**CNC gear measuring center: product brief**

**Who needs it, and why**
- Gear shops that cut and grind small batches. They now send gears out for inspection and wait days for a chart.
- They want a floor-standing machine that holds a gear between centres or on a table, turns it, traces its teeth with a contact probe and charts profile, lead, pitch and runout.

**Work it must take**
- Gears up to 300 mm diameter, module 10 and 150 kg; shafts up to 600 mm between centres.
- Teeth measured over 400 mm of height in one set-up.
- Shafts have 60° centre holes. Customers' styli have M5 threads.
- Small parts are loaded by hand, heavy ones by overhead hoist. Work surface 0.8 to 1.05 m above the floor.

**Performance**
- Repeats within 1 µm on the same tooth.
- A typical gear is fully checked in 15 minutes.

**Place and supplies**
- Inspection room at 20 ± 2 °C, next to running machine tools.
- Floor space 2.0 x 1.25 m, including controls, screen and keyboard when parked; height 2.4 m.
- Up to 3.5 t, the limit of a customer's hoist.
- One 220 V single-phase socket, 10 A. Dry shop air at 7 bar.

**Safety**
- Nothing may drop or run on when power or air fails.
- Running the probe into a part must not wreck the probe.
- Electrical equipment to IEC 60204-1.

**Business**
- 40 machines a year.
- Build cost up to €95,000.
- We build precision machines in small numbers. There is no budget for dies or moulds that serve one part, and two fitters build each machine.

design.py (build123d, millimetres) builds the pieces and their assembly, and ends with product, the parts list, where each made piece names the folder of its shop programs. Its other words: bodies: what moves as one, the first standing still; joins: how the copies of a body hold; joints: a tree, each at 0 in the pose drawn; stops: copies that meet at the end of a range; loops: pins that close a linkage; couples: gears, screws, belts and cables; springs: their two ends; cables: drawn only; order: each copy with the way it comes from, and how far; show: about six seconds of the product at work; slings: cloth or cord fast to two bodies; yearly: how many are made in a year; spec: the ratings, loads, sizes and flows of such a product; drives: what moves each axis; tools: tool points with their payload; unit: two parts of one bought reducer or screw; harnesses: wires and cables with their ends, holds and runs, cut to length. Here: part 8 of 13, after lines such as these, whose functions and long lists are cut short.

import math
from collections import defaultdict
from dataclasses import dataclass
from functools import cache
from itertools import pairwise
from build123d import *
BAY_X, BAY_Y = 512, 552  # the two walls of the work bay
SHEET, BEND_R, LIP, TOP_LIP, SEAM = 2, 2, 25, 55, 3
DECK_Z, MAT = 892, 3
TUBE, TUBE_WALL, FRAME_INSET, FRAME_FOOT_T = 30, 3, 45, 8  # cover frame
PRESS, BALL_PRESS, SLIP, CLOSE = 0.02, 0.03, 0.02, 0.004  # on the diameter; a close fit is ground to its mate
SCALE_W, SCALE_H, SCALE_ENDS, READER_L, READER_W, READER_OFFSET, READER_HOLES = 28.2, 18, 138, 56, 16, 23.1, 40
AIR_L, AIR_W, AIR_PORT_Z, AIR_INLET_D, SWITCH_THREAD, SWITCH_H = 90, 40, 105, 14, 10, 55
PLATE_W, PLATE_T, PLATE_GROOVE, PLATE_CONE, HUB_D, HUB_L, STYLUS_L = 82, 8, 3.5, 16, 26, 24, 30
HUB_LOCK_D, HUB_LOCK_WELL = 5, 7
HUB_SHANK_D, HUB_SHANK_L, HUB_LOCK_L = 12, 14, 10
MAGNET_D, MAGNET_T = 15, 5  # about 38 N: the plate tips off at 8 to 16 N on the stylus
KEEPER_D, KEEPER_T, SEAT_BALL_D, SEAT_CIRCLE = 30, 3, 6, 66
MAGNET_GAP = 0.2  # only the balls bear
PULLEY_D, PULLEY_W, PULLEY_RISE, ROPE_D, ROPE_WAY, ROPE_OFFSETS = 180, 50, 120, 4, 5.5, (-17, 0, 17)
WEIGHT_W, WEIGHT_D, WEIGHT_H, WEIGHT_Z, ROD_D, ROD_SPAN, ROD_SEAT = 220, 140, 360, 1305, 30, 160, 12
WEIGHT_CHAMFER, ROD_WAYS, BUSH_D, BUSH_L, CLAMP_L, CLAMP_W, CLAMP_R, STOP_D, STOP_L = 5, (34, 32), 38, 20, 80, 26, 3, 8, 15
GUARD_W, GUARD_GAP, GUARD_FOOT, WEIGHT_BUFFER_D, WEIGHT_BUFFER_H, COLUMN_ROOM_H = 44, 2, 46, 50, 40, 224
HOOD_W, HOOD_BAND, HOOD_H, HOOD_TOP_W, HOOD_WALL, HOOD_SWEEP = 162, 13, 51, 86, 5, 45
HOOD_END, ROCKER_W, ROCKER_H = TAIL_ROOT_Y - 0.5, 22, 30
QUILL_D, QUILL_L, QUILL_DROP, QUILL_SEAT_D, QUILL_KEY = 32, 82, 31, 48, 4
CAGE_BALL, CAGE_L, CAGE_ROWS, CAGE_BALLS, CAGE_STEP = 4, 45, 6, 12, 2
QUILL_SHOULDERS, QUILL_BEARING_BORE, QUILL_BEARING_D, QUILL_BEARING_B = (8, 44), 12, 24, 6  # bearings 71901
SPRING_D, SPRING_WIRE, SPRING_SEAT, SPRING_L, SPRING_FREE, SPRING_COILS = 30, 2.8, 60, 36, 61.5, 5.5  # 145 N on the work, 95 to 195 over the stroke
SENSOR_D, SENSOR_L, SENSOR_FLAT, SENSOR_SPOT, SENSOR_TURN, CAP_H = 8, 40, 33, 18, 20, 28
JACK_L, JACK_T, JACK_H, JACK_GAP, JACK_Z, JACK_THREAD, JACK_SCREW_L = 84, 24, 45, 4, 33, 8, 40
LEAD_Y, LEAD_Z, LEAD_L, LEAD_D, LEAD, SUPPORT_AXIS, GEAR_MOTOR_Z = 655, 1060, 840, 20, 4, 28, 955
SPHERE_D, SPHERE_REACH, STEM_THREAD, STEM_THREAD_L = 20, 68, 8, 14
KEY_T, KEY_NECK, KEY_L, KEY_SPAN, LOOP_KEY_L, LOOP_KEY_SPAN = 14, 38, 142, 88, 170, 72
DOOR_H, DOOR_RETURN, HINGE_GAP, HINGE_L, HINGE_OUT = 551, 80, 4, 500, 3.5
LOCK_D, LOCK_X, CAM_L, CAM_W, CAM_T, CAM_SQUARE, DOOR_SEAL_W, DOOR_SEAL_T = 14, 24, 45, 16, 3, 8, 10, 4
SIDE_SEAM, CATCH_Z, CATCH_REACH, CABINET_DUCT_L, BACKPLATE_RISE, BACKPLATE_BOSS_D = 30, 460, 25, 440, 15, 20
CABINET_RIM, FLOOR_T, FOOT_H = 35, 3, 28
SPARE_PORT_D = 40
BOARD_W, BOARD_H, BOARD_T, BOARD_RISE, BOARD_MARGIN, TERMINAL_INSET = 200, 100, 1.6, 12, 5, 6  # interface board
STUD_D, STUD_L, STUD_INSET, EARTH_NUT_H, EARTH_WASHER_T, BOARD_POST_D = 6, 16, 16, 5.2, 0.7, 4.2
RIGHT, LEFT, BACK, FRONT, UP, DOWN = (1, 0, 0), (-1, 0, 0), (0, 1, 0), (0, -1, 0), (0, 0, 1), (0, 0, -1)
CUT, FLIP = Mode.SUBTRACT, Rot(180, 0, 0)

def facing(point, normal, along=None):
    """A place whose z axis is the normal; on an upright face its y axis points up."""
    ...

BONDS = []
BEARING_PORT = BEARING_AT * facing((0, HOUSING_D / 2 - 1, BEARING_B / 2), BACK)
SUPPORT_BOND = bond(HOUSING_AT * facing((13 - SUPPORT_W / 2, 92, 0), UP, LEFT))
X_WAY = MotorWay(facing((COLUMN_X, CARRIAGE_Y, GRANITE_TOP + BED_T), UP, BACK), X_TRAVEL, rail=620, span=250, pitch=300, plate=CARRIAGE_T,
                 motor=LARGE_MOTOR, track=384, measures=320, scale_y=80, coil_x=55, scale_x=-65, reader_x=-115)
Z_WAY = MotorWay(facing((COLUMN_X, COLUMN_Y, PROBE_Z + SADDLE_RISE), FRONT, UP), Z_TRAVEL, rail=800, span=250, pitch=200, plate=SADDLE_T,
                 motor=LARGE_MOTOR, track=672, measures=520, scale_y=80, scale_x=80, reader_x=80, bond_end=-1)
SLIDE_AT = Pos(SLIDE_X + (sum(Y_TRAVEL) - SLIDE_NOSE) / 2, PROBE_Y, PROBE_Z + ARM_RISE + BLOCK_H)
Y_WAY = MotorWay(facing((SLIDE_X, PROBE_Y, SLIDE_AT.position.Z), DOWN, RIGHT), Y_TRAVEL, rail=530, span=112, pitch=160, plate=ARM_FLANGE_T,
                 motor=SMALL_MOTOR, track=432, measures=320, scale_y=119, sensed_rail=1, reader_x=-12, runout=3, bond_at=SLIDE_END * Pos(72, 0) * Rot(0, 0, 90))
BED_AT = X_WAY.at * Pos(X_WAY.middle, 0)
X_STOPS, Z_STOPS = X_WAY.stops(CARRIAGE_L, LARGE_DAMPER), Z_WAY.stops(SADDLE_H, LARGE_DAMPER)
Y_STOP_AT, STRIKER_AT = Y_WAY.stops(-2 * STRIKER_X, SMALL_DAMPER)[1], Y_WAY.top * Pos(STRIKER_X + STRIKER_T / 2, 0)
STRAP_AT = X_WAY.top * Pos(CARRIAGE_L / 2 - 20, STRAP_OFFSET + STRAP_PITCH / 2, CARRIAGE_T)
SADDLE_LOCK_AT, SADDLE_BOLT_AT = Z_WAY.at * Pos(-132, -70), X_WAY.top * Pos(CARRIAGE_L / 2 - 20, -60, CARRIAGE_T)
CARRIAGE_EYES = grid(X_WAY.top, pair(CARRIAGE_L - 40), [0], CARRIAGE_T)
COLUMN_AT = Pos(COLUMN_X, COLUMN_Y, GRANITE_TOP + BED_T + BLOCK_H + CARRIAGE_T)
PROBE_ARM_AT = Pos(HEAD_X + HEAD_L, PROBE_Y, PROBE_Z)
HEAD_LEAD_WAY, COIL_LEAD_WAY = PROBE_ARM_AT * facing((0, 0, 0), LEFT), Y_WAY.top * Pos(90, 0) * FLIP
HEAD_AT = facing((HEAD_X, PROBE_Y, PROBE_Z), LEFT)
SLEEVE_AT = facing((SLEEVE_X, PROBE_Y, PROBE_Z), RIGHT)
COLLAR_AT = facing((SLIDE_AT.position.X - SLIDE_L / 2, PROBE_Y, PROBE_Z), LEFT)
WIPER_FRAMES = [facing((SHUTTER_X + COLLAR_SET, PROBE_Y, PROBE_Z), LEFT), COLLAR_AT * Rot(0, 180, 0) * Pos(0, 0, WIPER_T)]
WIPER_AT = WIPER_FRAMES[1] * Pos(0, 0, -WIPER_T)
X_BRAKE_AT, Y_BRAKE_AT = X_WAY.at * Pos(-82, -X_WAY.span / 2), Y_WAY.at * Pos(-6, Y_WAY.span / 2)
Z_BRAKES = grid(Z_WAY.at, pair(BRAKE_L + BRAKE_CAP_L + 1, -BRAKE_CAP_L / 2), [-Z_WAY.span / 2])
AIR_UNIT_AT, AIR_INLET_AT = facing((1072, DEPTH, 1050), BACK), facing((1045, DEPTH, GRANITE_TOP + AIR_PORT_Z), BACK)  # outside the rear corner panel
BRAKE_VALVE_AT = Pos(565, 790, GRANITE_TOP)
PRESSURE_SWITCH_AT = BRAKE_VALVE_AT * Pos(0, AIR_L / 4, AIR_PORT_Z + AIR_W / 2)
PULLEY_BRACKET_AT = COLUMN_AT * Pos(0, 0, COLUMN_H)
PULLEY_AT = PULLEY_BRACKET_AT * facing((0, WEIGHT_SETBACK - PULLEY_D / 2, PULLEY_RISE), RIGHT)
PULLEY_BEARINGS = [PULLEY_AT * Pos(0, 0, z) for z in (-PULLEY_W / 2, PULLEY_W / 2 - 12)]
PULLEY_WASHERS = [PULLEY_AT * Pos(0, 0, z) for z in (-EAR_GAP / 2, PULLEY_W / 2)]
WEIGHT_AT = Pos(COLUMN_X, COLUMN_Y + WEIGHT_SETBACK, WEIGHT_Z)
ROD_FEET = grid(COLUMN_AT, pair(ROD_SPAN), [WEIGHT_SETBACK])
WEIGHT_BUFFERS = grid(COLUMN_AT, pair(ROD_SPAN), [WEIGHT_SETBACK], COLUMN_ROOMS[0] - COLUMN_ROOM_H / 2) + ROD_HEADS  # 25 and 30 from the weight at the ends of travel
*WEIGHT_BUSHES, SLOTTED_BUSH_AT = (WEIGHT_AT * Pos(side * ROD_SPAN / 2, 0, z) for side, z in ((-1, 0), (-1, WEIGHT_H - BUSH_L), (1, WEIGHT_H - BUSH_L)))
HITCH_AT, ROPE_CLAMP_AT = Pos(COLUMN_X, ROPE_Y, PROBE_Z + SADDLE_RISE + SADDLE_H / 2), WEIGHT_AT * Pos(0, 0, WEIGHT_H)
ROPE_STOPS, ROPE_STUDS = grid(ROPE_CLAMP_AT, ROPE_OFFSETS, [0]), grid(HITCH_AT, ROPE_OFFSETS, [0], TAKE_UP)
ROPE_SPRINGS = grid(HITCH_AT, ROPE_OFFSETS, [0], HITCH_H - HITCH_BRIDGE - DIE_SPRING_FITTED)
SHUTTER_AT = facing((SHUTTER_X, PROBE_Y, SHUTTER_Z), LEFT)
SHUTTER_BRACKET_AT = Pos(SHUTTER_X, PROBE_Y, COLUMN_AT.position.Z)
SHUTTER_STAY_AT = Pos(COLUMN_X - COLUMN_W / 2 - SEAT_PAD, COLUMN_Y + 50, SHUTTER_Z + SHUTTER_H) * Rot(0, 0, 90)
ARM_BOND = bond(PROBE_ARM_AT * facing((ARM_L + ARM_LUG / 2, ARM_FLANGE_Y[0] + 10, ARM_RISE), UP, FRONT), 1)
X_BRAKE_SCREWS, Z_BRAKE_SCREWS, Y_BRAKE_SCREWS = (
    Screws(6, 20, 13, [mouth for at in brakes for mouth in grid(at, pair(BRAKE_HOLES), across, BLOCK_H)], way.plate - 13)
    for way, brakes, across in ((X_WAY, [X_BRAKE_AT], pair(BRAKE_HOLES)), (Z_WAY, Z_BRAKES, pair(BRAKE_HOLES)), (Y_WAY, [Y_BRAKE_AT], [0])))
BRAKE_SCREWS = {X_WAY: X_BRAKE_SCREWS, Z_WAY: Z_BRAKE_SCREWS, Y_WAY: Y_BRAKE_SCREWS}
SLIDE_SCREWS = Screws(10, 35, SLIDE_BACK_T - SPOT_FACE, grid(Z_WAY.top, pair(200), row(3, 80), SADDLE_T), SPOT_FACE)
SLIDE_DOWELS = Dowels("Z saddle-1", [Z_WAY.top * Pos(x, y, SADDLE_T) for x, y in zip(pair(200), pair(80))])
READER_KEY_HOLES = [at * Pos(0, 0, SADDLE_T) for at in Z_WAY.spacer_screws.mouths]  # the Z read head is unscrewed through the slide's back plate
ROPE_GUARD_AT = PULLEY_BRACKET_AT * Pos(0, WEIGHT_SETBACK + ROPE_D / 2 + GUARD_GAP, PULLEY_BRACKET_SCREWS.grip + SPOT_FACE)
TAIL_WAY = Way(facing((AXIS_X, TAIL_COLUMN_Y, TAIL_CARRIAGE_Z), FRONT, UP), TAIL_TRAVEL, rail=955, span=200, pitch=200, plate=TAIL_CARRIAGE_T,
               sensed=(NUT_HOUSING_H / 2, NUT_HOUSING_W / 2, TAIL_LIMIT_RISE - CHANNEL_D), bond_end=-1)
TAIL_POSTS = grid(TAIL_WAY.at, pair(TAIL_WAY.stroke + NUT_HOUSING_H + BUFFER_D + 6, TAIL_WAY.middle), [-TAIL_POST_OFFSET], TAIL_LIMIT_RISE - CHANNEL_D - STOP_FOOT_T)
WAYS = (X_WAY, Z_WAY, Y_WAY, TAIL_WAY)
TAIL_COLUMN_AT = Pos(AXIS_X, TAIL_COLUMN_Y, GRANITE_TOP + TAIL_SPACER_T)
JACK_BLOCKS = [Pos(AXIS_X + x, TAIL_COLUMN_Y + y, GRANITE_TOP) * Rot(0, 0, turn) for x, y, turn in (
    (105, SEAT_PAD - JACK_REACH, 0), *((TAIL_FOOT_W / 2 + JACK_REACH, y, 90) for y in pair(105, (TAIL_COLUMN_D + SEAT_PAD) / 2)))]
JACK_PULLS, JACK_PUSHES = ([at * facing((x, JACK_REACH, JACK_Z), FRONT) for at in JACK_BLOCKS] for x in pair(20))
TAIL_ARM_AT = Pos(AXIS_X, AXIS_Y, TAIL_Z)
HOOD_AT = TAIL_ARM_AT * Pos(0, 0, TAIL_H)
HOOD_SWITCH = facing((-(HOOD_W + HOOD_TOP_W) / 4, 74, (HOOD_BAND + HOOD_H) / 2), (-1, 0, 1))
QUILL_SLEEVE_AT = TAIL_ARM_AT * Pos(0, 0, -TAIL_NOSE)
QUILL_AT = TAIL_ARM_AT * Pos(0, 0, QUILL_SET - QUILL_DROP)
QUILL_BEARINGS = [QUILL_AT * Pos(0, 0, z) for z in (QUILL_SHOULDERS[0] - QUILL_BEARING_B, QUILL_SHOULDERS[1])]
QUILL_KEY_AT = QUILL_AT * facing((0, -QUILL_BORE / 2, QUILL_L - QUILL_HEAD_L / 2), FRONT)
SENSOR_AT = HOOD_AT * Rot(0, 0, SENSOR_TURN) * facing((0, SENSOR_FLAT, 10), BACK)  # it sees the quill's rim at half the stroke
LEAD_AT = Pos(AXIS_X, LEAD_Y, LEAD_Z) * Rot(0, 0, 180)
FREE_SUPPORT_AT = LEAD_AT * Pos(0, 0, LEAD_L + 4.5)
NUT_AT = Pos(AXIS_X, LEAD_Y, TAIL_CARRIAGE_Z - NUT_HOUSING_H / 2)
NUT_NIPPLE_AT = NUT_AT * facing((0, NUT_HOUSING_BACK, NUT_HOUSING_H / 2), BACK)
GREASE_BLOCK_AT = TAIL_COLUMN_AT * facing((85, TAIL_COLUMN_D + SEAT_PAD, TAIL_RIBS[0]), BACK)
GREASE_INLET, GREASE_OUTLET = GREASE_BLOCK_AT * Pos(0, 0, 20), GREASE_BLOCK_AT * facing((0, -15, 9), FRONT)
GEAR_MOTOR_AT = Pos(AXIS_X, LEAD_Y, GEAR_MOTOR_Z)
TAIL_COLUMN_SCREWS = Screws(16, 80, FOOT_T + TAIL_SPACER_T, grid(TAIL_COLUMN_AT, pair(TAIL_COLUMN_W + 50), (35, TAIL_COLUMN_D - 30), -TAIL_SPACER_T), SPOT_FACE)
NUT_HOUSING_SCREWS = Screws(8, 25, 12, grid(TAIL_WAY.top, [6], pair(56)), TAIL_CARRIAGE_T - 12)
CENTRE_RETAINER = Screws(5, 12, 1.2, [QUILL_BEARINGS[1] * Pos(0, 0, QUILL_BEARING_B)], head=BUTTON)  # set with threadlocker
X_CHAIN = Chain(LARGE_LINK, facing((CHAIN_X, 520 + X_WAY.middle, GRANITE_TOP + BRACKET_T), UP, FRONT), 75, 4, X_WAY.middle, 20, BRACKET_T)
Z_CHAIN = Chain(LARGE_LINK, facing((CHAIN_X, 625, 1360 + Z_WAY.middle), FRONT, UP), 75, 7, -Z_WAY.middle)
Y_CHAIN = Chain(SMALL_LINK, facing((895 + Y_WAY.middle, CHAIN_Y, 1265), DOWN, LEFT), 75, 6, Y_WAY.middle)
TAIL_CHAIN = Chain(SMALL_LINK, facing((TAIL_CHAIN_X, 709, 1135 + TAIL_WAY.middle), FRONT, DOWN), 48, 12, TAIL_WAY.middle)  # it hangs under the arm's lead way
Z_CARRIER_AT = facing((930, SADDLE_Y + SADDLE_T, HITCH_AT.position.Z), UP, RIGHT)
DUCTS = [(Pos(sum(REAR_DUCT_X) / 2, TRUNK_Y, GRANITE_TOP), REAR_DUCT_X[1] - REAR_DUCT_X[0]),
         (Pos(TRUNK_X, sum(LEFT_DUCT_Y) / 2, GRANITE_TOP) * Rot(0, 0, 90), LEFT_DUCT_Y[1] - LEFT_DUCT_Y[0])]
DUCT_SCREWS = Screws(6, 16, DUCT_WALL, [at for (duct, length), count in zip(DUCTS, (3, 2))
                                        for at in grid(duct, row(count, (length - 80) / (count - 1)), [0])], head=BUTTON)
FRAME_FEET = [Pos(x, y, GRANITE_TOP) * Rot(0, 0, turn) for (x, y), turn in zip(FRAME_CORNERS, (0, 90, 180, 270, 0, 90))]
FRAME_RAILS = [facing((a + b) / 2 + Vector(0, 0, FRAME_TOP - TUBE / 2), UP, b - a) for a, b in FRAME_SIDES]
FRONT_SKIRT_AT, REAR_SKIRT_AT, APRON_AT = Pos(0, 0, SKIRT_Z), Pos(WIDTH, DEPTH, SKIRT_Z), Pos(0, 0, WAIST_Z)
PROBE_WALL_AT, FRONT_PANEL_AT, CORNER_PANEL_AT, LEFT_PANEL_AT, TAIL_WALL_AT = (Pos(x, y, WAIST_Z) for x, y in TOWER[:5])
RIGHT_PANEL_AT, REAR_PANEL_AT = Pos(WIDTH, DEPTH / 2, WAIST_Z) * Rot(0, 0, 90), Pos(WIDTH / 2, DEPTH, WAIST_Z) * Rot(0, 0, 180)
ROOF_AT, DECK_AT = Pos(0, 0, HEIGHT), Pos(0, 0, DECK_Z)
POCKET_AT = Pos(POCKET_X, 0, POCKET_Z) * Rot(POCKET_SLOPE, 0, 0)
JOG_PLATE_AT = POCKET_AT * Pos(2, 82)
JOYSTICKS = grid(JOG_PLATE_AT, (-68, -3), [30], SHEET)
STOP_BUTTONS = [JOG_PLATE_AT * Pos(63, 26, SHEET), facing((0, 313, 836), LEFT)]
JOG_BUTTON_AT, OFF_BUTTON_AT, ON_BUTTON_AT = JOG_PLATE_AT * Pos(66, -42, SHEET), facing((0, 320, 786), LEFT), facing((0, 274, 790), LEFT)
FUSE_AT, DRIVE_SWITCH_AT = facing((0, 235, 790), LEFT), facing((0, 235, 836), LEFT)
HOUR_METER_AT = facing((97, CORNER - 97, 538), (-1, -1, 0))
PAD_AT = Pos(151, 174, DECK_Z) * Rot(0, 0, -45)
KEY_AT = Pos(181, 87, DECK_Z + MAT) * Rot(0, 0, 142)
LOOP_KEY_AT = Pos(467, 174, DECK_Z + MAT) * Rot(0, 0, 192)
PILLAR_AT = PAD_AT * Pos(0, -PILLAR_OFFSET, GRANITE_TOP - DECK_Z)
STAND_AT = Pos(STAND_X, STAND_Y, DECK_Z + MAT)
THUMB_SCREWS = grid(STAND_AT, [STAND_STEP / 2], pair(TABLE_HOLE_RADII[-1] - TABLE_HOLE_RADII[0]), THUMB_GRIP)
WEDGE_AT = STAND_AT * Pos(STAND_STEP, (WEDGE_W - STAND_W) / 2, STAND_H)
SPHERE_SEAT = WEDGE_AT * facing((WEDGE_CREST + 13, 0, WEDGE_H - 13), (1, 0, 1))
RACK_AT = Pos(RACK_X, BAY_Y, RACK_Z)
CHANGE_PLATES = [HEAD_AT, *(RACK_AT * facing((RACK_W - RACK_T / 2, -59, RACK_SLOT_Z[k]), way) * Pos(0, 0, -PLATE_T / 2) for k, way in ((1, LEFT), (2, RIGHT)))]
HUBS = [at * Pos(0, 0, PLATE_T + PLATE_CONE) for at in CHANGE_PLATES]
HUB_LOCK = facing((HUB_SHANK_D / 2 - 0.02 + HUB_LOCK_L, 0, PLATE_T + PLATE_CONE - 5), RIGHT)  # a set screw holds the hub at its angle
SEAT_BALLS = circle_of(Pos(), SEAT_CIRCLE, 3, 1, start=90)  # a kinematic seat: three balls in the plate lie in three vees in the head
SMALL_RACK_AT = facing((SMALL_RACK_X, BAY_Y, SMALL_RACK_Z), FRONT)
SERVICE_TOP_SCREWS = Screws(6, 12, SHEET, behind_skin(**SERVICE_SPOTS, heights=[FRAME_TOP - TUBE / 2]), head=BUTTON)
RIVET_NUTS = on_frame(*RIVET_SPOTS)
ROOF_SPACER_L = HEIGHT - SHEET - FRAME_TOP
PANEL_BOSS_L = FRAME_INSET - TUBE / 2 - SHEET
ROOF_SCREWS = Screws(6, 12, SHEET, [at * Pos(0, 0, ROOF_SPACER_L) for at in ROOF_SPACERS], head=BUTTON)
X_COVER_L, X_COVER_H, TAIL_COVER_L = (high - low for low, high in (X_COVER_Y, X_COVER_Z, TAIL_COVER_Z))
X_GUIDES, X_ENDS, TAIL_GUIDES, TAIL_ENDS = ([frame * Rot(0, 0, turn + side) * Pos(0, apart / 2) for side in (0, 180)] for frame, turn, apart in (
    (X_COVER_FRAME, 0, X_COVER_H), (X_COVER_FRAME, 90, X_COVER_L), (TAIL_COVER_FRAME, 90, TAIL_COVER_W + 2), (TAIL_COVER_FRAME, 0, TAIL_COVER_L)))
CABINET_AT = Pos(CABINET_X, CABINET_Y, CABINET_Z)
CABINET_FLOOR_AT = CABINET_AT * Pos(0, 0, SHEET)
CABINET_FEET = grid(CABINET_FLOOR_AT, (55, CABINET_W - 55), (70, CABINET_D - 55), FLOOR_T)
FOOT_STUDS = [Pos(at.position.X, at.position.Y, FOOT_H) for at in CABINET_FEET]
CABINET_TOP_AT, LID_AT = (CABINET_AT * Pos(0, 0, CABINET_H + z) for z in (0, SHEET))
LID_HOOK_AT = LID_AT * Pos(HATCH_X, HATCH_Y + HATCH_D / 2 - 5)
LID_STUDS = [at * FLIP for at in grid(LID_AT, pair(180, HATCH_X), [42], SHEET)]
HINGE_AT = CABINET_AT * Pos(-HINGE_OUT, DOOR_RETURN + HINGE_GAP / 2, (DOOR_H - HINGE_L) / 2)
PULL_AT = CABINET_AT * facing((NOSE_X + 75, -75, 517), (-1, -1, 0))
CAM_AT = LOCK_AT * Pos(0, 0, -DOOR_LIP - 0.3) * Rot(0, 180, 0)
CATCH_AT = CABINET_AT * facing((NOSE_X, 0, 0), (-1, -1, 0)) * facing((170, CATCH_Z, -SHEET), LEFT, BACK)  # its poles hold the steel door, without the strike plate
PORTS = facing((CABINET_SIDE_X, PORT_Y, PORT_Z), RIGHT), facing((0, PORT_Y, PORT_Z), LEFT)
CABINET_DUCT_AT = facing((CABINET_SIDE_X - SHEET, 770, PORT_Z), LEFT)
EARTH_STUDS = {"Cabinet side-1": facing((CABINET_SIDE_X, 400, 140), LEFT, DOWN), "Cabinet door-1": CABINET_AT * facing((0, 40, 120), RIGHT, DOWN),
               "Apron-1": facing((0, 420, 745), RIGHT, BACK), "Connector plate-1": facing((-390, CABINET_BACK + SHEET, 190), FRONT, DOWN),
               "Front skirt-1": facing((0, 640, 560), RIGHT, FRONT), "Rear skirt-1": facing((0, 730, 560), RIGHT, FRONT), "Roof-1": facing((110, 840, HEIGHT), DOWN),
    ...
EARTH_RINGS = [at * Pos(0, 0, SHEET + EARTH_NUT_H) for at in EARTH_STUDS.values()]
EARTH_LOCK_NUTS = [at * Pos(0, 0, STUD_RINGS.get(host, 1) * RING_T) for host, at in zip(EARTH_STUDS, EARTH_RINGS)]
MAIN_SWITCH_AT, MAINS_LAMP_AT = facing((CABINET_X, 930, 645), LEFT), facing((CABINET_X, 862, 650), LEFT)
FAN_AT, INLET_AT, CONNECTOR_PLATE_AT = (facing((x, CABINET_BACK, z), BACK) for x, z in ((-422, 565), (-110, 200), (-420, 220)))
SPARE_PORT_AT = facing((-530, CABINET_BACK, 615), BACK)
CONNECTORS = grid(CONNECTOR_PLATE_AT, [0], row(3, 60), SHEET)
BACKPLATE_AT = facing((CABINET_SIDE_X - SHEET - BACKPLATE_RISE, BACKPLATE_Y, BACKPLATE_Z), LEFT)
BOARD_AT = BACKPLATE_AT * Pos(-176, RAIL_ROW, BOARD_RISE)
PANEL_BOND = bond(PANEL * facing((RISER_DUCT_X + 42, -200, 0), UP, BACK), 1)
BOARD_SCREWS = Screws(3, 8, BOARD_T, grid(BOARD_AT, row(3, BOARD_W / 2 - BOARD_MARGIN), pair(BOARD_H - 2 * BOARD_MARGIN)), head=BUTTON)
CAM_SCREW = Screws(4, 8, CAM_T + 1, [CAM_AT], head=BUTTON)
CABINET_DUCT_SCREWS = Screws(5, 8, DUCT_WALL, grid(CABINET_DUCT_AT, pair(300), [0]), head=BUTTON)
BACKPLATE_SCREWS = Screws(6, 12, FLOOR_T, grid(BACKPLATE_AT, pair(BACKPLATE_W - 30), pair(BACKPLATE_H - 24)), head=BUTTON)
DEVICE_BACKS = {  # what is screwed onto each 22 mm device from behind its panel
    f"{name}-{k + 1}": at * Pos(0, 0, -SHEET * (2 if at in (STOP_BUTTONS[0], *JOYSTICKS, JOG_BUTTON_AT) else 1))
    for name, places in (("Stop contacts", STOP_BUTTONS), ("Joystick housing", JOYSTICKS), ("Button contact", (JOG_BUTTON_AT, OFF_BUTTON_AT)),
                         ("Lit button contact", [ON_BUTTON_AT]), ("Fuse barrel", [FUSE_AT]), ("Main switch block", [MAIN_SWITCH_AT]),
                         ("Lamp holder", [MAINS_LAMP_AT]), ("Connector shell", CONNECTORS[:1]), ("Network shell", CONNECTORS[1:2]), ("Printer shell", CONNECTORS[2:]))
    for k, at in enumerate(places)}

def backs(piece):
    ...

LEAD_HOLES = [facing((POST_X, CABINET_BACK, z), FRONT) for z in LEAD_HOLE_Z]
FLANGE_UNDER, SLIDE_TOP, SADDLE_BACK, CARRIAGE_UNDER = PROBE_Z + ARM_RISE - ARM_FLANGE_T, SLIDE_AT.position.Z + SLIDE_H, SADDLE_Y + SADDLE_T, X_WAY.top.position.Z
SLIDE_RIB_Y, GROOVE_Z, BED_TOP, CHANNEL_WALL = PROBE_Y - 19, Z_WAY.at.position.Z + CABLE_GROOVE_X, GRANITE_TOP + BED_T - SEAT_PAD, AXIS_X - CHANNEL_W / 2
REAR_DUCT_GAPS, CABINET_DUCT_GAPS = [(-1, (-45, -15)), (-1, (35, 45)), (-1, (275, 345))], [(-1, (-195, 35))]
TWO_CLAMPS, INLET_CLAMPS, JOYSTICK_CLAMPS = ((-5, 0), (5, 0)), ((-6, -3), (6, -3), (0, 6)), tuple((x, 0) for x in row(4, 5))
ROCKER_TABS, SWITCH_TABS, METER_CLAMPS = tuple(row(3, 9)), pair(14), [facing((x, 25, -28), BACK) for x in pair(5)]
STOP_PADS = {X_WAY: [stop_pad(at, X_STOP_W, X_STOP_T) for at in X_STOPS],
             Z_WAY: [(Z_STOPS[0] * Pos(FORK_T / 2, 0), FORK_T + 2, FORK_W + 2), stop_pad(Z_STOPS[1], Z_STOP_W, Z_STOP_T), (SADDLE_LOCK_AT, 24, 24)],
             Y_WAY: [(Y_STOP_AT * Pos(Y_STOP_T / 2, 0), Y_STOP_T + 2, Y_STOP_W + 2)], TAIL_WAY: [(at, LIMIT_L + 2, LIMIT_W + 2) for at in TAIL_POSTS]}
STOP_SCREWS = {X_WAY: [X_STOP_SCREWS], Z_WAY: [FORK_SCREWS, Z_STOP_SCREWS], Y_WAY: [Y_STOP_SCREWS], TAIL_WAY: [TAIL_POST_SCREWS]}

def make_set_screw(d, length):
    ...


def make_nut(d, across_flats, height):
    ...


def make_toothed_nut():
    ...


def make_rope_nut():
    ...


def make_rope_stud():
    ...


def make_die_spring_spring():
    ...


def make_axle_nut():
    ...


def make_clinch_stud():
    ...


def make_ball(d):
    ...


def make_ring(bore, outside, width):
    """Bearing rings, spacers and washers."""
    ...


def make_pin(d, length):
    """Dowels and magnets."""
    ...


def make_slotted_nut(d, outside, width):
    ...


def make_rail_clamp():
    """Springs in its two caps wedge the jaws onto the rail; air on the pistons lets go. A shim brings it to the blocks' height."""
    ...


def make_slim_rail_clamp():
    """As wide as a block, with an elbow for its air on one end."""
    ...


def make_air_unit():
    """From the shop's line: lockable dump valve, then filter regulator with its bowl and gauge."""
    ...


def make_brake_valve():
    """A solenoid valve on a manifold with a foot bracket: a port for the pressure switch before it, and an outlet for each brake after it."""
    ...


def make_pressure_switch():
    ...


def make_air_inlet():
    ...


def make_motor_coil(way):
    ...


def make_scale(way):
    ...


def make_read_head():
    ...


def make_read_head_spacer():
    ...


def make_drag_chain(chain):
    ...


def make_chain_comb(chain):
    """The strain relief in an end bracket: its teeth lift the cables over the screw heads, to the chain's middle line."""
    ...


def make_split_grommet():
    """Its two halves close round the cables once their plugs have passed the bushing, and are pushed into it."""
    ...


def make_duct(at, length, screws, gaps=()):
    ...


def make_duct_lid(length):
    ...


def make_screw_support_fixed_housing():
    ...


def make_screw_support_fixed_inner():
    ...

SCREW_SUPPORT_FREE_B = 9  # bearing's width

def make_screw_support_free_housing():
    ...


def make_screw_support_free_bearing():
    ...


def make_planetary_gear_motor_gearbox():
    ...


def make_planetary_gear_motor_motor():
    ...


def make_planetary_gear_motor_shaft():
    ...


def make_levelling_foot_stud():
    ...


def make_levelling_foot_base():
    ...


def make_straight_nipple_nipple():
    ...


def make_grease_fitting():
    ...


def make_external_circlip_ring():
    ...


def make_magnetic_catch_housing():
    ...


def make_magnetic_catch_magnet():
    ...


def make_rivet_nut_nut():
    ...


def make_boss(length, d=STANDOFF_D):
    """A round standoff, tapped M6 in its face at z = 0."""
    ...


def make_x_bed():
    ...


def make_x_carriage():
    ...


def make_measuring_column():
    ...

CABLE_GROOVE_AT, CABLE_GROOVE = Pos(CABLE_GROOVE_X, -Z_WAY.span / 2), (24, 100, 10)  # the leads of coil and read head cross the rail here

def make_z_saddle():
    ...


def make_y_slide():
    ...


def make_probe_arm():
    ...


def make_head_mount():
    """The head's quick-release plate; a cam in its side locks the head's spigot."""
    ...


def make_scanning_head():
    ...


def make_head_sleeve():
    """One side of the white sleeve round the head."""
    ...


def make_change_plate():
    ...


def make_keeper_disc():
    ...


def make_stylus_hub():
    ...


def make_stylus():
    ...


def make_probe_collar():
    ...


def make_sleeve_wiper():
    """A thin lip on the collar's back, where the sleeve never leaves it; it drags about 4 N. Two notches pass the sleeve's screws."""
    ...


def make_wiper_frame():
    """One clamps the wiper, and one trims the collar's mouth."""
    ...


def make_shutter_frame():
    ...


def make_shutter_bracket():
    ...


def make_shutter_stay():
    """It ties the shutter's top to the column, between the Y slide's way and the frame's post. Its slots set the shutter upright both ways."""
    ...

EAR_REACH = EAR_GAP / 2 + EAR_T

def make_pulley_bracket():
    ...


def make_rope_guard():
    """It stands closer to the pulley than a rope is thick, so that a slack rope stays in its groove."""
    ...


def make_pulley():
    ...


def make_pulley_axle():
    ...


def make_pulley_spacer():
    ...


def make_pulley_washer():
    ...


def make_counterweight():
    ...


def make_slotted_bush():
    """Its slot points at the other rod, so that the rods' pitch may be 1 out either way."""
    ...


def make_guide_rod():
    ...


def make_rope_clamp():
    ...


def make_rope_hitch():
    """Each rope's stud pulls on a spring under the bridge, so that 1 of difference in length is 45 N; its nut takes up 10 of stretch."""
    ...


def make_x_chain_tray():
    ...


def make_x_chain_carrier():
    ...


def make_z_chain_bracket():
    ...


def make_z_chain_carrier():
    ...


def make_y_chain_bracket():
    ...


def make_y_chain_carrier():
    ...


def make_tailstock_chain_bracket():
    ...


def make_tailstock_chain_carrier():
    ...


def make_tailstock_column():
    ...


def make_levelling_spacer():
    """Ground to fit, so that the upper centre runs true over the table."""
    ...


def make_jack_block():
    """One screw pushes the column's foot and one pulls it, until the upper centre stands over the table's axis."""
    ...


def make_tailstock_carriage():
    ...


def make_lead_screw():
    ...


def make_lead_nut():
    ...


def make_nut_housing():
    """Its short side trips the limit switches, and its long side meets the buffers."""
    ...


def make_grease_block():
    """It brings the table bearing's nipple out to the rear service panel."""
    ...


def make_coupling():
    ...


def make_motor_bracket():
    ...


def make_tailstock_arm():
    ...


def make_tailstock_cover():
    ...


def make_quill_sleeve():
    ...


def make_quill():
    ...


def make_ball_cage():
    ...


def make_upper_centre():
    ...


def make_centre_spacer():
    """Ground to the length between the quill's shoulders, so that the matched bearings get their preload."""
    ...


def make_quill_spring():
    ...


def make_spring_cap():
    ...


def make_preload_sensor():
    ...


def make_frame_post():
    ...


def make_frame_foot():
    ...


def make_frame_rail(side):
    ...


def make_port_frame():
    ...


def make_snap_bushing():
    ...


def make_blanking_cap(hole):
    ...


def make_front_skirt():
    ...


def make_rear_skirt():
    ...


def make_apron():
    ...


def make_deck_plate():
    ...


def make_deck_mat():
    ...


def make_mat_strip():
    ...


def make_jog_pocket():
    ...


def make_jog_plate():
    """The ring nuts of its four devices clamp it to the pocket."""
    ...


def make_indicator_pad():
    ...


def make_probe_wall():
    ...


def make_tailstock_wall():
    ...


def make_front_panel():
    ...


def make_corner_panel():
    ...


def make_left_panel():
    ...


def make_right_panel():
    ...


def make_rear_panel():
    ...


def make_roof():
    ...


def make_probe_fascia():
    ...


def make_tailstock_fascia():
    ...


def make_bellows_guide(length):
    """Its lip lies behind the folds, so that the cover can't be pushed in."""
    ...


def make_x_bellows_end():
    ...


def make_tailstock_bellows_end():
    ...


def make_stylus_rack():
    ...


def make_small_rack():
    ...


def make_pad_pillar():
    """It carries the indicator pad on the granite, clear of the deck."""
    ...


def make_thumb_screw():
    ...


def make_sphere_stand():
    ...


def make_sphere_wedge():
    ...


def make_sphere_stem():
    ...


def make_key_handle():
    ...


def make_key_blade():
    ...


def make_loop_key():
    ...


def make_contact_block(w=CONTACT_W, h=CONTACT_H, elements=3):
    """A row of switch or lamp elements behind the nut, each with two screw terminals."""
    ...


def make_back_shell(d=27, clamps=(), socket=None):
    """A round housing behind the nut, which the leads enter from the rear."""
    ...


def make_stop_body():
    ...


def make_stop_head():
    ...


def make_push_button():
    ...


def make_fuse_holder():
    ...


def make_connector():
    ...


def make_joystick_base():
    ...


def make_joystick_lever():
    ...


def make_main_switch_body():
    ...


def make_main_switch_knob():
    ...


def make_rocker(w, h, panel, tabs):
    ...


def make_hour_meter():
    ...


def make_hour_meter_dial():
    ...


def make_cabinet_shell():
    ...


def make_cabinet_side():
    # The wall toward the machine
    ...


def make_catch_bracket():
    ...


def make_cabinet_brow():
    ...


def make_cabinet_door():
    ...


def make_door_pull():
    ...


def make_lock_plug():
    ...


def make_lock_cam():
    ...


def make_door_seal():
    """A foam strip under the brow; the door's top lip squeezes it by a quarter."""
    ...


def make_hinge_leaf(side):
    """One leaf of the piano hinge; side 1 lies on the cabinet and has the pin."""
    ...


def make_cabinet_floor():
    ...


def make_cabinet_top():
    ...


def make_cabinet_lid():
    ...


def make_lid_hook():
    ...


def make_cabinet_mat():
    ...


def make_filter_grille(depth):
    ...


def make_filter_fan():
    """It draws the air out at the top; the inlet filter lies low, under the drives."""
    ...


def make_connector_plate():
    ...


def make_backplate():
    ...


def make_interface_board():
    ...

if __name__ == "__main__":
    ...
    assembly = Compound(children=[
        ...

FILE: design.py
        Z_WAY.coil_at * make_motor_coil(Z_WAY),  # Z motor coil-1
        X_WAY.scale_at * make_scale(X_WAY),  # X scale-1
        Y_WAY.scale_at * make_scale(Y_WAY),  # Y scale-1
        Z_WAY.scale_at * make_scale(Z_WAY),  # Z scale-1
        X_WAY.reader_at * Pos(0, READER_OFFSET) * make_read_head(),  # X read head-1
        Y_WAY.reader_at * Pos(0, READER_OFFSET) * make_read_head(),  # Y read head-1
        Z_WAY.reader_at * Pos(0, READER_OFFSET) * make_read_head(),  # Z read head-1
        *[way.reader_at * Pos(0, 0, SCALE_H) * make_read_head_spacer() for way in WAYS[:3]],  # Read head spacer
        BED_AT * make_x_bed(),  # X bed-1
        X_WAY.top * make_x_carriage(),  # X carriage-1
        COLUMN_AT * make_measuring_column(),  # Measuring column-1
        X_BRAKE_AT * make_rail_clamp(),  # X brake-1
        Y_BRAKE_AT * make_slim_rail_clamp(),  # Y brake-1
        *[at * make_rail_clamp() for at in Z_BRAKES],  # Z brake
        AIR_UNIT_AT * make_air_unit(),  # Air unit-1
        BRAKE_VALVE_AT * make_brake_valve(),  # Brake valve-1
        PRESSURE_SWITCH_AT * make_pressure_switch(),  # Pressure switch-1
        AIR_INLET_AT * make_air_inlet(),  # Air inlet-1
        AIR_INLET_AT * Pos(0, 0, -SHEET) * FLIP * make_nut(AIR_INLET_D, 17, 4),  # Air inlet nut-1
        Z_WAY.top * make_z_saddle(),  # Z saddle-1
        SLIDE_AT * make_y_slide(),  # Y slide-1
        PROBE_ARM_AT * make_probe_arm(),  # Probe arm-1
        HEAD_AT * make_head_mount(),  # Head mount-1
        HEAD_AT * make_scanning_head(),  # Scanning head-1

        HEAD_AT * Pos(0, 0, -MAGNET_GAP) * FLIP * make_pin(MAGNET_D, MAGNET_T),  # Head magnet-1
        *[SLEEVE_AT * Rot(0, 0, turn) * make_head_sleeve() for turn in (0, 180)],  # Head sleeve
        *[at * make_change_plate() for at in CHANGE_PLATES],  # Change plate
        *[at * make_keeper_disc() for at in CHANGE_PLATES],  # Keeper disc
        *[plate * at * make_ball(SEAT_BALL_D) for plate in CHANGE_PLATES for at in SEAT_BALLS],  # Seat ball
        *[at * make_stylus_hub() for at in HUBS],  # Stylus hub
        *[at * HUB_LOCK * make_set_screw(HUB_LOCK_D, HUB_LOCK_L) for at in CHANGE_PLATES],  # Hub set screw
        *[at * Pos(0, 0, HUB_L) * make_stylus() for at in HUBS[::2]],  # Stylus
        COLLAR_AT * make_probe_collar(),  # Probe collar-1
        WIPER_AT * make_sleeve_wiper(),  # Sleeve wiper-1
        *[at * make_wiper_frame() for at in WIPER_FRAMES],  # Wiper frame
        SHUTTER_AT * make_shutter_frame(),  # Shutter frame-1
        SHUTTER_BRACKET_AT * make_shutter_bracket(),  # Shutter bracket-1
        SHUTTER_STAY_AT * make_shutter_stay(),  # Shutter stay-1
        PULLEY_BRACKET_AT * make_pulley_bracket(),  # Pulley bracket-1
        ROPE_GUARD_AT * make_rope_guard(),  # Rope guard-1
        PULLEY_AT * make_pulley(),  # Pulley-1
        PULLEY_AT * make_pulley_axle(),  # Pulley axle-1
        PULLEY_AT * Pos(0, 0, EAR_REACH) * make_axle_nut(),  # Axle nut-1
        *[at * make_pulley_washer() for at in PULLEY_WASHERS],  # Pulley washer
        *[at * make_ring(20, 27, 12) for at in PULLEY_BEARINGS],  # Pulley bearing inner ring
        *[at * make_ring(27.1, 42, 12) for at in PULLEY_BEARINGS],  # Pulley bearing outer ring
        PULLEY_BEARINGS[0] * Pos(0, 0, 12) * make_pulley_spacer(),  # Pulley spacer-1
        WEIGHT_AT * make_counterweight(),  # Counterweight-1
        *[at * make_ring(ROD_D + 2 * SLIP, BUSH_D, BUSH_L) for at in WEIGHT_BUSHES],  # Weight bush
        SLOTTED_BUSH_AT * make_slotted_bush(),  # Slotted bush-1
        *[at * make_guide_rod() for at in ROD_FEET],  # Guide rod
        *[at * make_ring(ROD_D + 1, WEIGHT_BUFFER_D, WEIGHT_BUFFER_H) for at in WEIGHT_BUFFERS],  # Weight buffer
        ROPE_CLAMP_AT * make_rope_clamp(),  # Rope clamp-1
        *[at * make_ring(ROPE_D, STOP_D, STOP_L) for at in ROPE_STOPS],  # Rope stop
        HITCH_AT * make_rope_hitch(),  # Rope hitch-1
        *[at * make_rope_stud() for at in ROPE_STUDS],  # Rope stud
        *[at * make_die_spring_spring() for at in ROPE_SPRINGS],  # Rope spring
        *[at * FLIP * make_rope_nut() for at in ROPE_SPRINGS],  # Rope nut
        X_CHAIN.at * make_drag_chain(X_CHAIN),  # X drag chain-1
        Z_CHAIN.at * make_drag_chain(Z_CHAIN),  # Z drag chain-1
        Y_CHAIN.at * make_drag_chain(Y_CHAIN),  # Y drag chain-1
        TAIL_CHAIN.at * make_drag_chain(TAIL_CHAIN),  # Tailstock drag chain-1
        *[at * make_chain_comb(X_CHAIN) for at in X_CHAIN.combs],  # X chain comb
        *[at * make_chain_comb(Z_CHAIN) for at in Z_CHAIN.combs],  # Z chain comb
        *[at * make_chain_comb(Y_CHAIN) for at in Y_CHAIN.combs],  # Y chain comb
        *[at * make_chain_comb(TAIL_CHAIN) for at in TAIL_CHAIN.combs],  # Tailstock chain comb
        X_CHAIN.at * make_x_chain_tray(),  # X chain tray-1
        X_CHAIN.carrier * make_x_chain_carrier(),  # X chain carrier-1
        Z_CHAIN.at * make_z_chain_bracket(),  # Z chain bracket-1
        Z_CARRIER_AT * make_z_chain_carrier(),  # Z chain carrier-1
        Y_CHAIN.at * make_y_chain_bracket(),  # Y chain bracket-1
        Y_CHAIN.carrier * make_y_chain_carrier(),  # Y chain carrier-1
        TAIL_CHAIN.at * make_tailstock_chain_bracket(),  # Tailstock chain bracket-1
        TAIL_CHAIN.carrier * make_tailstock_chain_carrier(),  # Tailstock chain carrier-1
        DUCTS[0][0] * make_duct(*DUCTS[0], DUCT_SCREWS, REAR_DUCT_GAPS),  # Rear duct-1
        DUCTS[1][0] * make_duct(*DUCTS[1], DUCT_SCREWS),  # Left duct-1
        DUCTS[0][0] * make_duct_lid(DUCTS[0][1]),  # Rear duct lid-1
        DUCTS[1][0] * make_duct_lid(DUCTS[1][1]),  # Left duct lid-1
        *[at * make_levelling_spacer() for at in TAIL_COLUMN_SCREWS.mouths],  # Levelling spacer
        *[at * make_jack_block() for at in JACK_BLOCKS],  # Jack block
        *[at * Pos(0, 0, JACK_SCREW_L) * make_set_screw(JACK_THREAD, JACK_SCREW_L) for at in JACK_PUSHES],  # Jack screw
        *[at * Pos(0, 0, JACK_GAP + JACK_T) * make_nut(JACK_THREAD, 13, 6.8) for at in JACK_PUSHES],  # Jack lock nut
        TAIL_COLUMN_AT * make_tailstock_column(),  # Tailstock column-1
        TAIL_WAY.top * make_tailstock_carriage(),  # Tailstock carriage-1
        LEAD_AT * make_lead_screw(),  # Lead screw-1
        NUT_AT * make_lead_nut(),  # Lead nut-1
        NUT_AT * make_nut_housing(),  # Nut housing-1
        GREASE_BLOCK_AT * make_grease_block(),  # Grease block-1
        *[at * make_straight_nipple_nipple() for at in (NUT_NIPPLE_AT, GREASE_INLET)],  # Grease nipple
        *[at * make_grease_fitting() for at in (GREASE_OUTLET, BEARING_PORT)],  # Grease fitting
        LEAD_AT * make_screw_support_fixed_housing(),  # Fixed support-1
        LEAD_AT * make_screw_support_fixed_inner(),  # Fixed support inner ring-1
        LEAD_AT * Pos(0, 0, -37) * make_slotted_nut(15, 25, 10),  # Lead screw lock nut-1
        FREE_SUPPORT_AT * make_screw_support_free_housing(),  # Free support-1
        FREE_SUPPORT_AT * make_screw_support_free_bearing(),  # Free support inner ring-1
        LEAD_AT * Pos(0, 0, LEAD_L + SCREW_SUPPORT_FREE_B) * make_external_circlip_ring(),  # Lead screw circlip-1
        GEAR_MOTOR_AT * Pos(0, 0, 17) * make_coupling(),  # Coupling-1
        GEAR_MOTOR_AT * make_planetary_gear_motor_gearbox(),  # Gear motor-1
        GEAR_MOTOR_AT * make_planetary_gear_motor_motor(),  # Gear motor can-1
        GEAR_MOTOR_AT * make_planetary_gear_motor_shaft(),  # Gear motor shaft-1
        GEAR_MOTOR_AT * make_motor_bracket(),  # Motor bracket-1
        TAIL_ARM_AT * make_tailstock_arm(),  # Tailstock arm-1
        HOOD_AT * make_tailstock_cover(),  # Tailstock cover-1
        HOOD_AT * HOOD_SWITCH * make_rocker(ROCKER_W, ROCKER_H, HOOD_WALL, ROCKER_TABS),  # Tailstock rocker-1
        QUILL_SLEEVE_AT * make_quill_sleeve(),  # Quill sleeve-1
        QUILL_AT * make_quill(),  # Quill-1
        QUILL_SLEEVE_AT * Pos(0, 0, CAGE_STEP) * make_ball_cage(),  # Ball cage-1
        QUILL_AT * make_upper_centre(),  # Upper centre-1
        *[at * make_ring(QUILL_BEARING_BORE, 17.1, QUILL_BEARING_B) for at in QUILL_BEARINGS],  # Centre bearing inner ring
        *[at * make_ring(17.2, QUILL_BEARING_D, QUILL_BEARING_B) for at in QUILL_BEARINGS],  # Centre bearing outer ring
        CENTRE_RETAINER.mouths[0] * make_ring(5.3, 15, CENTRE_RETAINER.grip),  # Centre washer-1
        QUILL_BEARINGS[0] * Pos(0, 0, QUILL_BEARING_B) * make_centre_spacer(),  # Centre spacer-1
        QUILL_KEY_AT * Pos(0, 0, -2.2) * make_pin(QUILL_KEY, 6),  # Quill key-1
        QUILL_AT * Pos(0, 0, SPRING_SEAT) * make_quill_spring(),  # Quill spring-1
        SENSOR_AT * make_preload_sensor(),  # Preload sensor-1
        SENSOR_AT * make_nut(SENSOR_D, 13, 4),  # Sensor nut-1
        HOOD_AT * make_spring_cap(),  # Spring cap-1
        *[at * make_frame_foot() for at in FRAME_FEET],  # Frame foot
        *[at * Pos(0, 0, FRAME_FOOT_T) * make_frame_post() for at in FRAME_FEET],  # Frame post
        FRAME_RAILS[0] * make_frame_rail(0),  # Front frame tube-1
        FRAME_RAILS[1] * make_frame_rail(1),  # Right frame tube-1
        FRAME_RAILS[2] * make_frame_rail(2),  # Rear frame tube-1
        FRAME_RAILS[3] * make_frame_rail(3),  # Left frame tube-1
        FRAME_RAILS[4] * make_frame_rail(4),  # Tailstock frame tube-1
        FRAME_RAILS[5] * make_frame_rail(5),  # Probe frame tube-1
        *[at * make_boss(PANEL_BOSS_L) for at in SERVICE_TOP_SCREWS.mouths],  # Panel boss
        *[at * make_boss(ROOF_SPACER_L) for at in ROOF_SCREWS.mouths],  # Roof spacer
        *[at * make_rivet_nut_nut() for at in RIVET_NUTS],  # Rivet nut
        FRONT_SKIRT_AT * make_front_skirt(),  # Front skirt-1
        REAR_SKIRT_AT * make_rear_skirt(),  # Rear skirt-1
        APRON_AT * make_apron(),  # Apron-1
        DECK_AT * make_deck_plate(),  # Deck plate-1
        DECK_AT * make_deck_mat(),  # Deck mat-1
        DECK_AT * Pos(BAY_X, 0, MAT) * make_mat_strip(),  # Mat strip-1
        POCKET_AT * make_jog_pocket(),  # Jog pocket-1
        JOG_PLATE_AT * make_jog_plate(),  # Jog plate-1
        PAD_AT * make_indicator_pad(),  # Indicator pad-1
        PROBE_WALL_AT * make_probe_wall(),  # Probe wall-1
        TAIL_WALL_AT * make_tailstock_wall(),  # Tailstock wall-1
        FRONT_PANEL_AT * make_front_panel(),  # Front panel-1
        CORNER_PANEL_AT * make_corner_panel(),  # Corner panel-1
        LEFT_PANEL_AT * make_left_panel(),  # Left panel-1
        RIGHT_PANEL_AT * make_right_panel(),  # Right panel-1
        REAR_PANEL_AT * make_rear_panel(),  # Rear panel-1
        ROOF_AT * make_roof(),  # Roof-1
        ROOF_AT * Pos(BAY_X, 0) * make_probe_fascia(),  # Probe fascia-1
        ROOF_AT * Pos(0, BAY_Y) * make_tailstock_fascia(),  # Tailstock fascia-1
        *[at * make_bellows_guide(X_COVER_L) for at in X_GUIDES],  # X bellows guide
        *[at * make_x_bellows_end() for at in X_ENDS],  # X bellows end
        *[at * make_bellows_guide(TAIL_COVER_L) for at in TAIL_GUIDES],  # Tailstock bellows guide
        *[at * make_tailstock_bellows_end() for at in TAIL_ENDS],  # Tailstock bellows end
        RACK_AT * make_stylus_rack(),  # Stylus rack-1
        SMALL_RACK_AT * make_small_rack(),  # Small rack-1
        PILLAR_AT * make_pad_pillar(),  # Pad pillar-1
        *[at * make_thumb_screw() for at in THUMB_SCREWS],  # Thumb screw
        STAND_AT * make_sphere_stand(),  # Sphere stand-1
        WEDGE_AT * make_sphere_wedge(),  # Sphere wedge-1
        SPHERE_SEAT * make_sphere_stem(),  # Sphere stem-1
        SPHERE_SEAT * Pos(0, 0, SPHERE_REACH) * make_ball(SPHERE_D),  # Calibration sphere-1
        KEY_AT * make_key_handle(),  # Key handle-1
        KEY_AT * facing((0, 0, KEY_T / 2), RIGHT) * make_key_blade(),  # Key blade-1
        LOOP_KEY_AT * make_loop_key(),  # Loop key-1
        *[at * make_contact_block(elements=2) for at in backs("Stop contacts")],  # Stop contacts
        *[at * make_back_shell(36, JOYSTICK_CLAMPS) for at in backs("Joystick housing")],  # Joystick housing
        *[at * make_contact_block(elements=2) for at in backs("Button contact")],  # Button contact
        DEVICE_BACKS["Lit button contact-1"] * make_contact_block(),  # Lit button contact-1
        DEVICE_BACKS["Fuse barrel-1"] * make_back_shell(clamps=TWO_CLAMPS),  # Fuse barrel-1
        DEVICE_BACKS["Main switch block-1"] * make_contact_block(45, 44, 2),  # Main switch block-1
        DEVICE_BACKS["Lamp holder-1"] * make_back_shell(clamps=TWO_CLAMPS),  # Lamp holder-1
        DEVICE_BACKS["Connector shell-1"] * make_back_shell(clamps=INLET_CLAMPS),  # Connector shell-1
        DEVICE_BACKS["Network shell-1"] * make_back_shell(socket="RJ45"),  # Network shell-1
        DEVICE_BACKS["Printer shell-1"] * make_back_shell(socket="USB-A"),  # Printer shell-1
        *[at * make_stop_body() for at in STOP_BUTTONS],  # Stop button body
        *[at * make_stop_head() for at in STOP_BUTTONS],  # Stop button head
        *[at * make_joystick_base() for at in JOYSTICKS],  # Joystick base
        *[at * make_joystick_lever() for at in JOYSTICKS],  # Joystick lever
        *[at * make_push_button() for at in (JOG_BUTTON_AT, OFF_BUTTON_AT)],  # Black button
        ON_BUTTON_AT * make_push_button(),  # Green button-1
        MAINS_LAMP_AT * make_push_button(),  # Mains lamp-1
        FUSE_AT * make_fuse_holder(),  # Fuse holder-1
        DRIVE_SWITCH_AT * make_rocker(32, 42, SHEET, SWITCH_TABS),  # Drive switch-1
        HOUR_METER_AT * make_hour_meter(),  # Hour meter-1
        HOUR_METER_AT * make_hour_meter_dial(),  # Hour meter dial-1
        MAIN_SWITCH_AT * make_main_switch_body(),  # Main switch body-1
        MAIN_SWITCH_AT * make_main_switch_knob(),  # Main switch knob-1
        CABINET_AT * make_cabinet_shell(),  # Cabinet shell-1
        CABINET_AT * make_cabinet_side(),  # Cabinet side-1
        CABINET_AT * make_catch_bracket(),  # Catch bracket-1
        CATCH_AT * make_magnetic_catch_housing(),  # Door catch-1
        CATCH_AT * make_magnetic_catch_magnet(),  # Door catch magnet-1

        CABINET_DUCT_AT * make_duct(CABINET_DUCT_AT, CABINET_DUCT_L, CABINET_DUCT_SCREWS, CABINET_DUCT_GAPS),  # Cabinet duct-1
        CABINET_DUCT_AT * make_duct_lid(CABINET_DUCT_L),  # Cabinet duct lid-1
        *[at * make_port_frame() for at in PORTS],  # Port frame
        *[at * make_snap_bushing() for at in LEAD_HOLES],  # Snap bushing
        *[at * make_split_grommet() for at in LEAD_HOLES],  # Split grommet
        *[at * make_clinch_stud() for at in EARTH_STUDS.values()],  # Earth stud
        *[at * Pos(0, 0, -EARTH_NUT_H) * make_nut(STUD_D, 10, EARTH_NUT_H) for at in EARTH_RINGS],  # Earth nut
        *[at * make_toothed_nut() for at in EARTH_LOCK_NUTS],  # Earth lock nut
        *[screw.mouths[0] * make_ring(6.4, 11, EARTH_WASHER_T) for screw in BONDS],  # Earth washer
        CABINET_AT * Pos(0, 0, DOOR_H + SEAM) * make_cabinet_brow(),  # Cabinet brow-1
        CABINET_AT * make_cabinet_door(),  # Cabinet door-1
        PULL_AT * make_door_pull(),  # Door pull-1
        CAM_AT * make_lock_plug(),  # Door lock-1
        CAM_AT * make_lock_cam(),  # Lock cam-1
        CAM_AT * Pos(0, 0, CAM_T) * make_ring(4.3, 12, CAM_SCREW.grip - CAM_T),  # Cam washer-1
        CABINET_AT * Pos(0, 0, DOOR_H + SEAM - DOOR_SEAL_T) * make_door_seal(),  # Door seal-1
        HINGE_AT * make_hinge_leaf(1),  # Hinge fixed leaf-1
        HINGE_AT * make_hinge_leaf(-1),  # Hinge door leaf-1
        CABINET_FLOOR_AT * make_cabinet_floor(),  # Cabinet floor-1
        CABINET_TOP_AT * make_cabinet_top(),  # Cabinet top-1
        LID_AT * make_cabinet_lid(),  # Cabinet lid-1
        LID_HOOK_AT * make_lid_hook(),  # Lid hook-1
        *[at * make_clinch_stud() for at in LID_STUDS],  # Lid stud
        *[at * Pos(0, 0, 2 * SHEET) * make_toothed_nut() for at in LID_STUDS],  # Lid nut
        LID_AT * Pos(0, 0, SHEET) * make_cabinet_mat(),  # Cabinet mat-1
        *[at * make_nut(12, 18, 10.8) for at in CABINET_FEET],  # Weld nut
        *[at * make_levelling_foot_stud() for at in FOOT_STUDS],  # Cabinet foot
        *[at * make_levelling_foot_base() for at in FOOT_STUDS],  # Cabinet foot base
        *[at * Pos(0, 0, -FLOOR_T) * FLIP * make_nut(12, 18, 10.8) for at in CABINET_FEET],  # Foot lock nut
        FAN_AT * make_filter_fan(),  # Filter fan-1
        INLET_AT * make_filter_grille(20),  # Inlet filter-1
        SPARE_PORT_AT * make_blanking_cap(SPARE_PORT_D),  # Spare port cap-1
        CONNECTOR_PLATE_AT * make_connector_plate(),  # Connector plate-1
        CONNECTORS[0] * make_connector(),  # Connector-1
        CONNECTORS[1] * make_connector(),  # Network connector-1
        CONNECTORS[2] * make_connector(),  # Printer connector-1
        BACKPLATE_AT * make_backplate(),  # Backplate-1
        BOARD_AT * make_interface_board(),  # Interface board-1
        *[at * Pos(0, 0, -BOARD_RISE) * make_ring(3, BOARD_POST_D, BOARD_RISE) for at in BOARD_SCREWS.mouths],  # Board standoff
        *[at * make_boss(BACKPLATE_RISE, BACKPLATE_BOSS_D) for at in BACKPLATE_SCREWS.mouths],  # Backplate boss
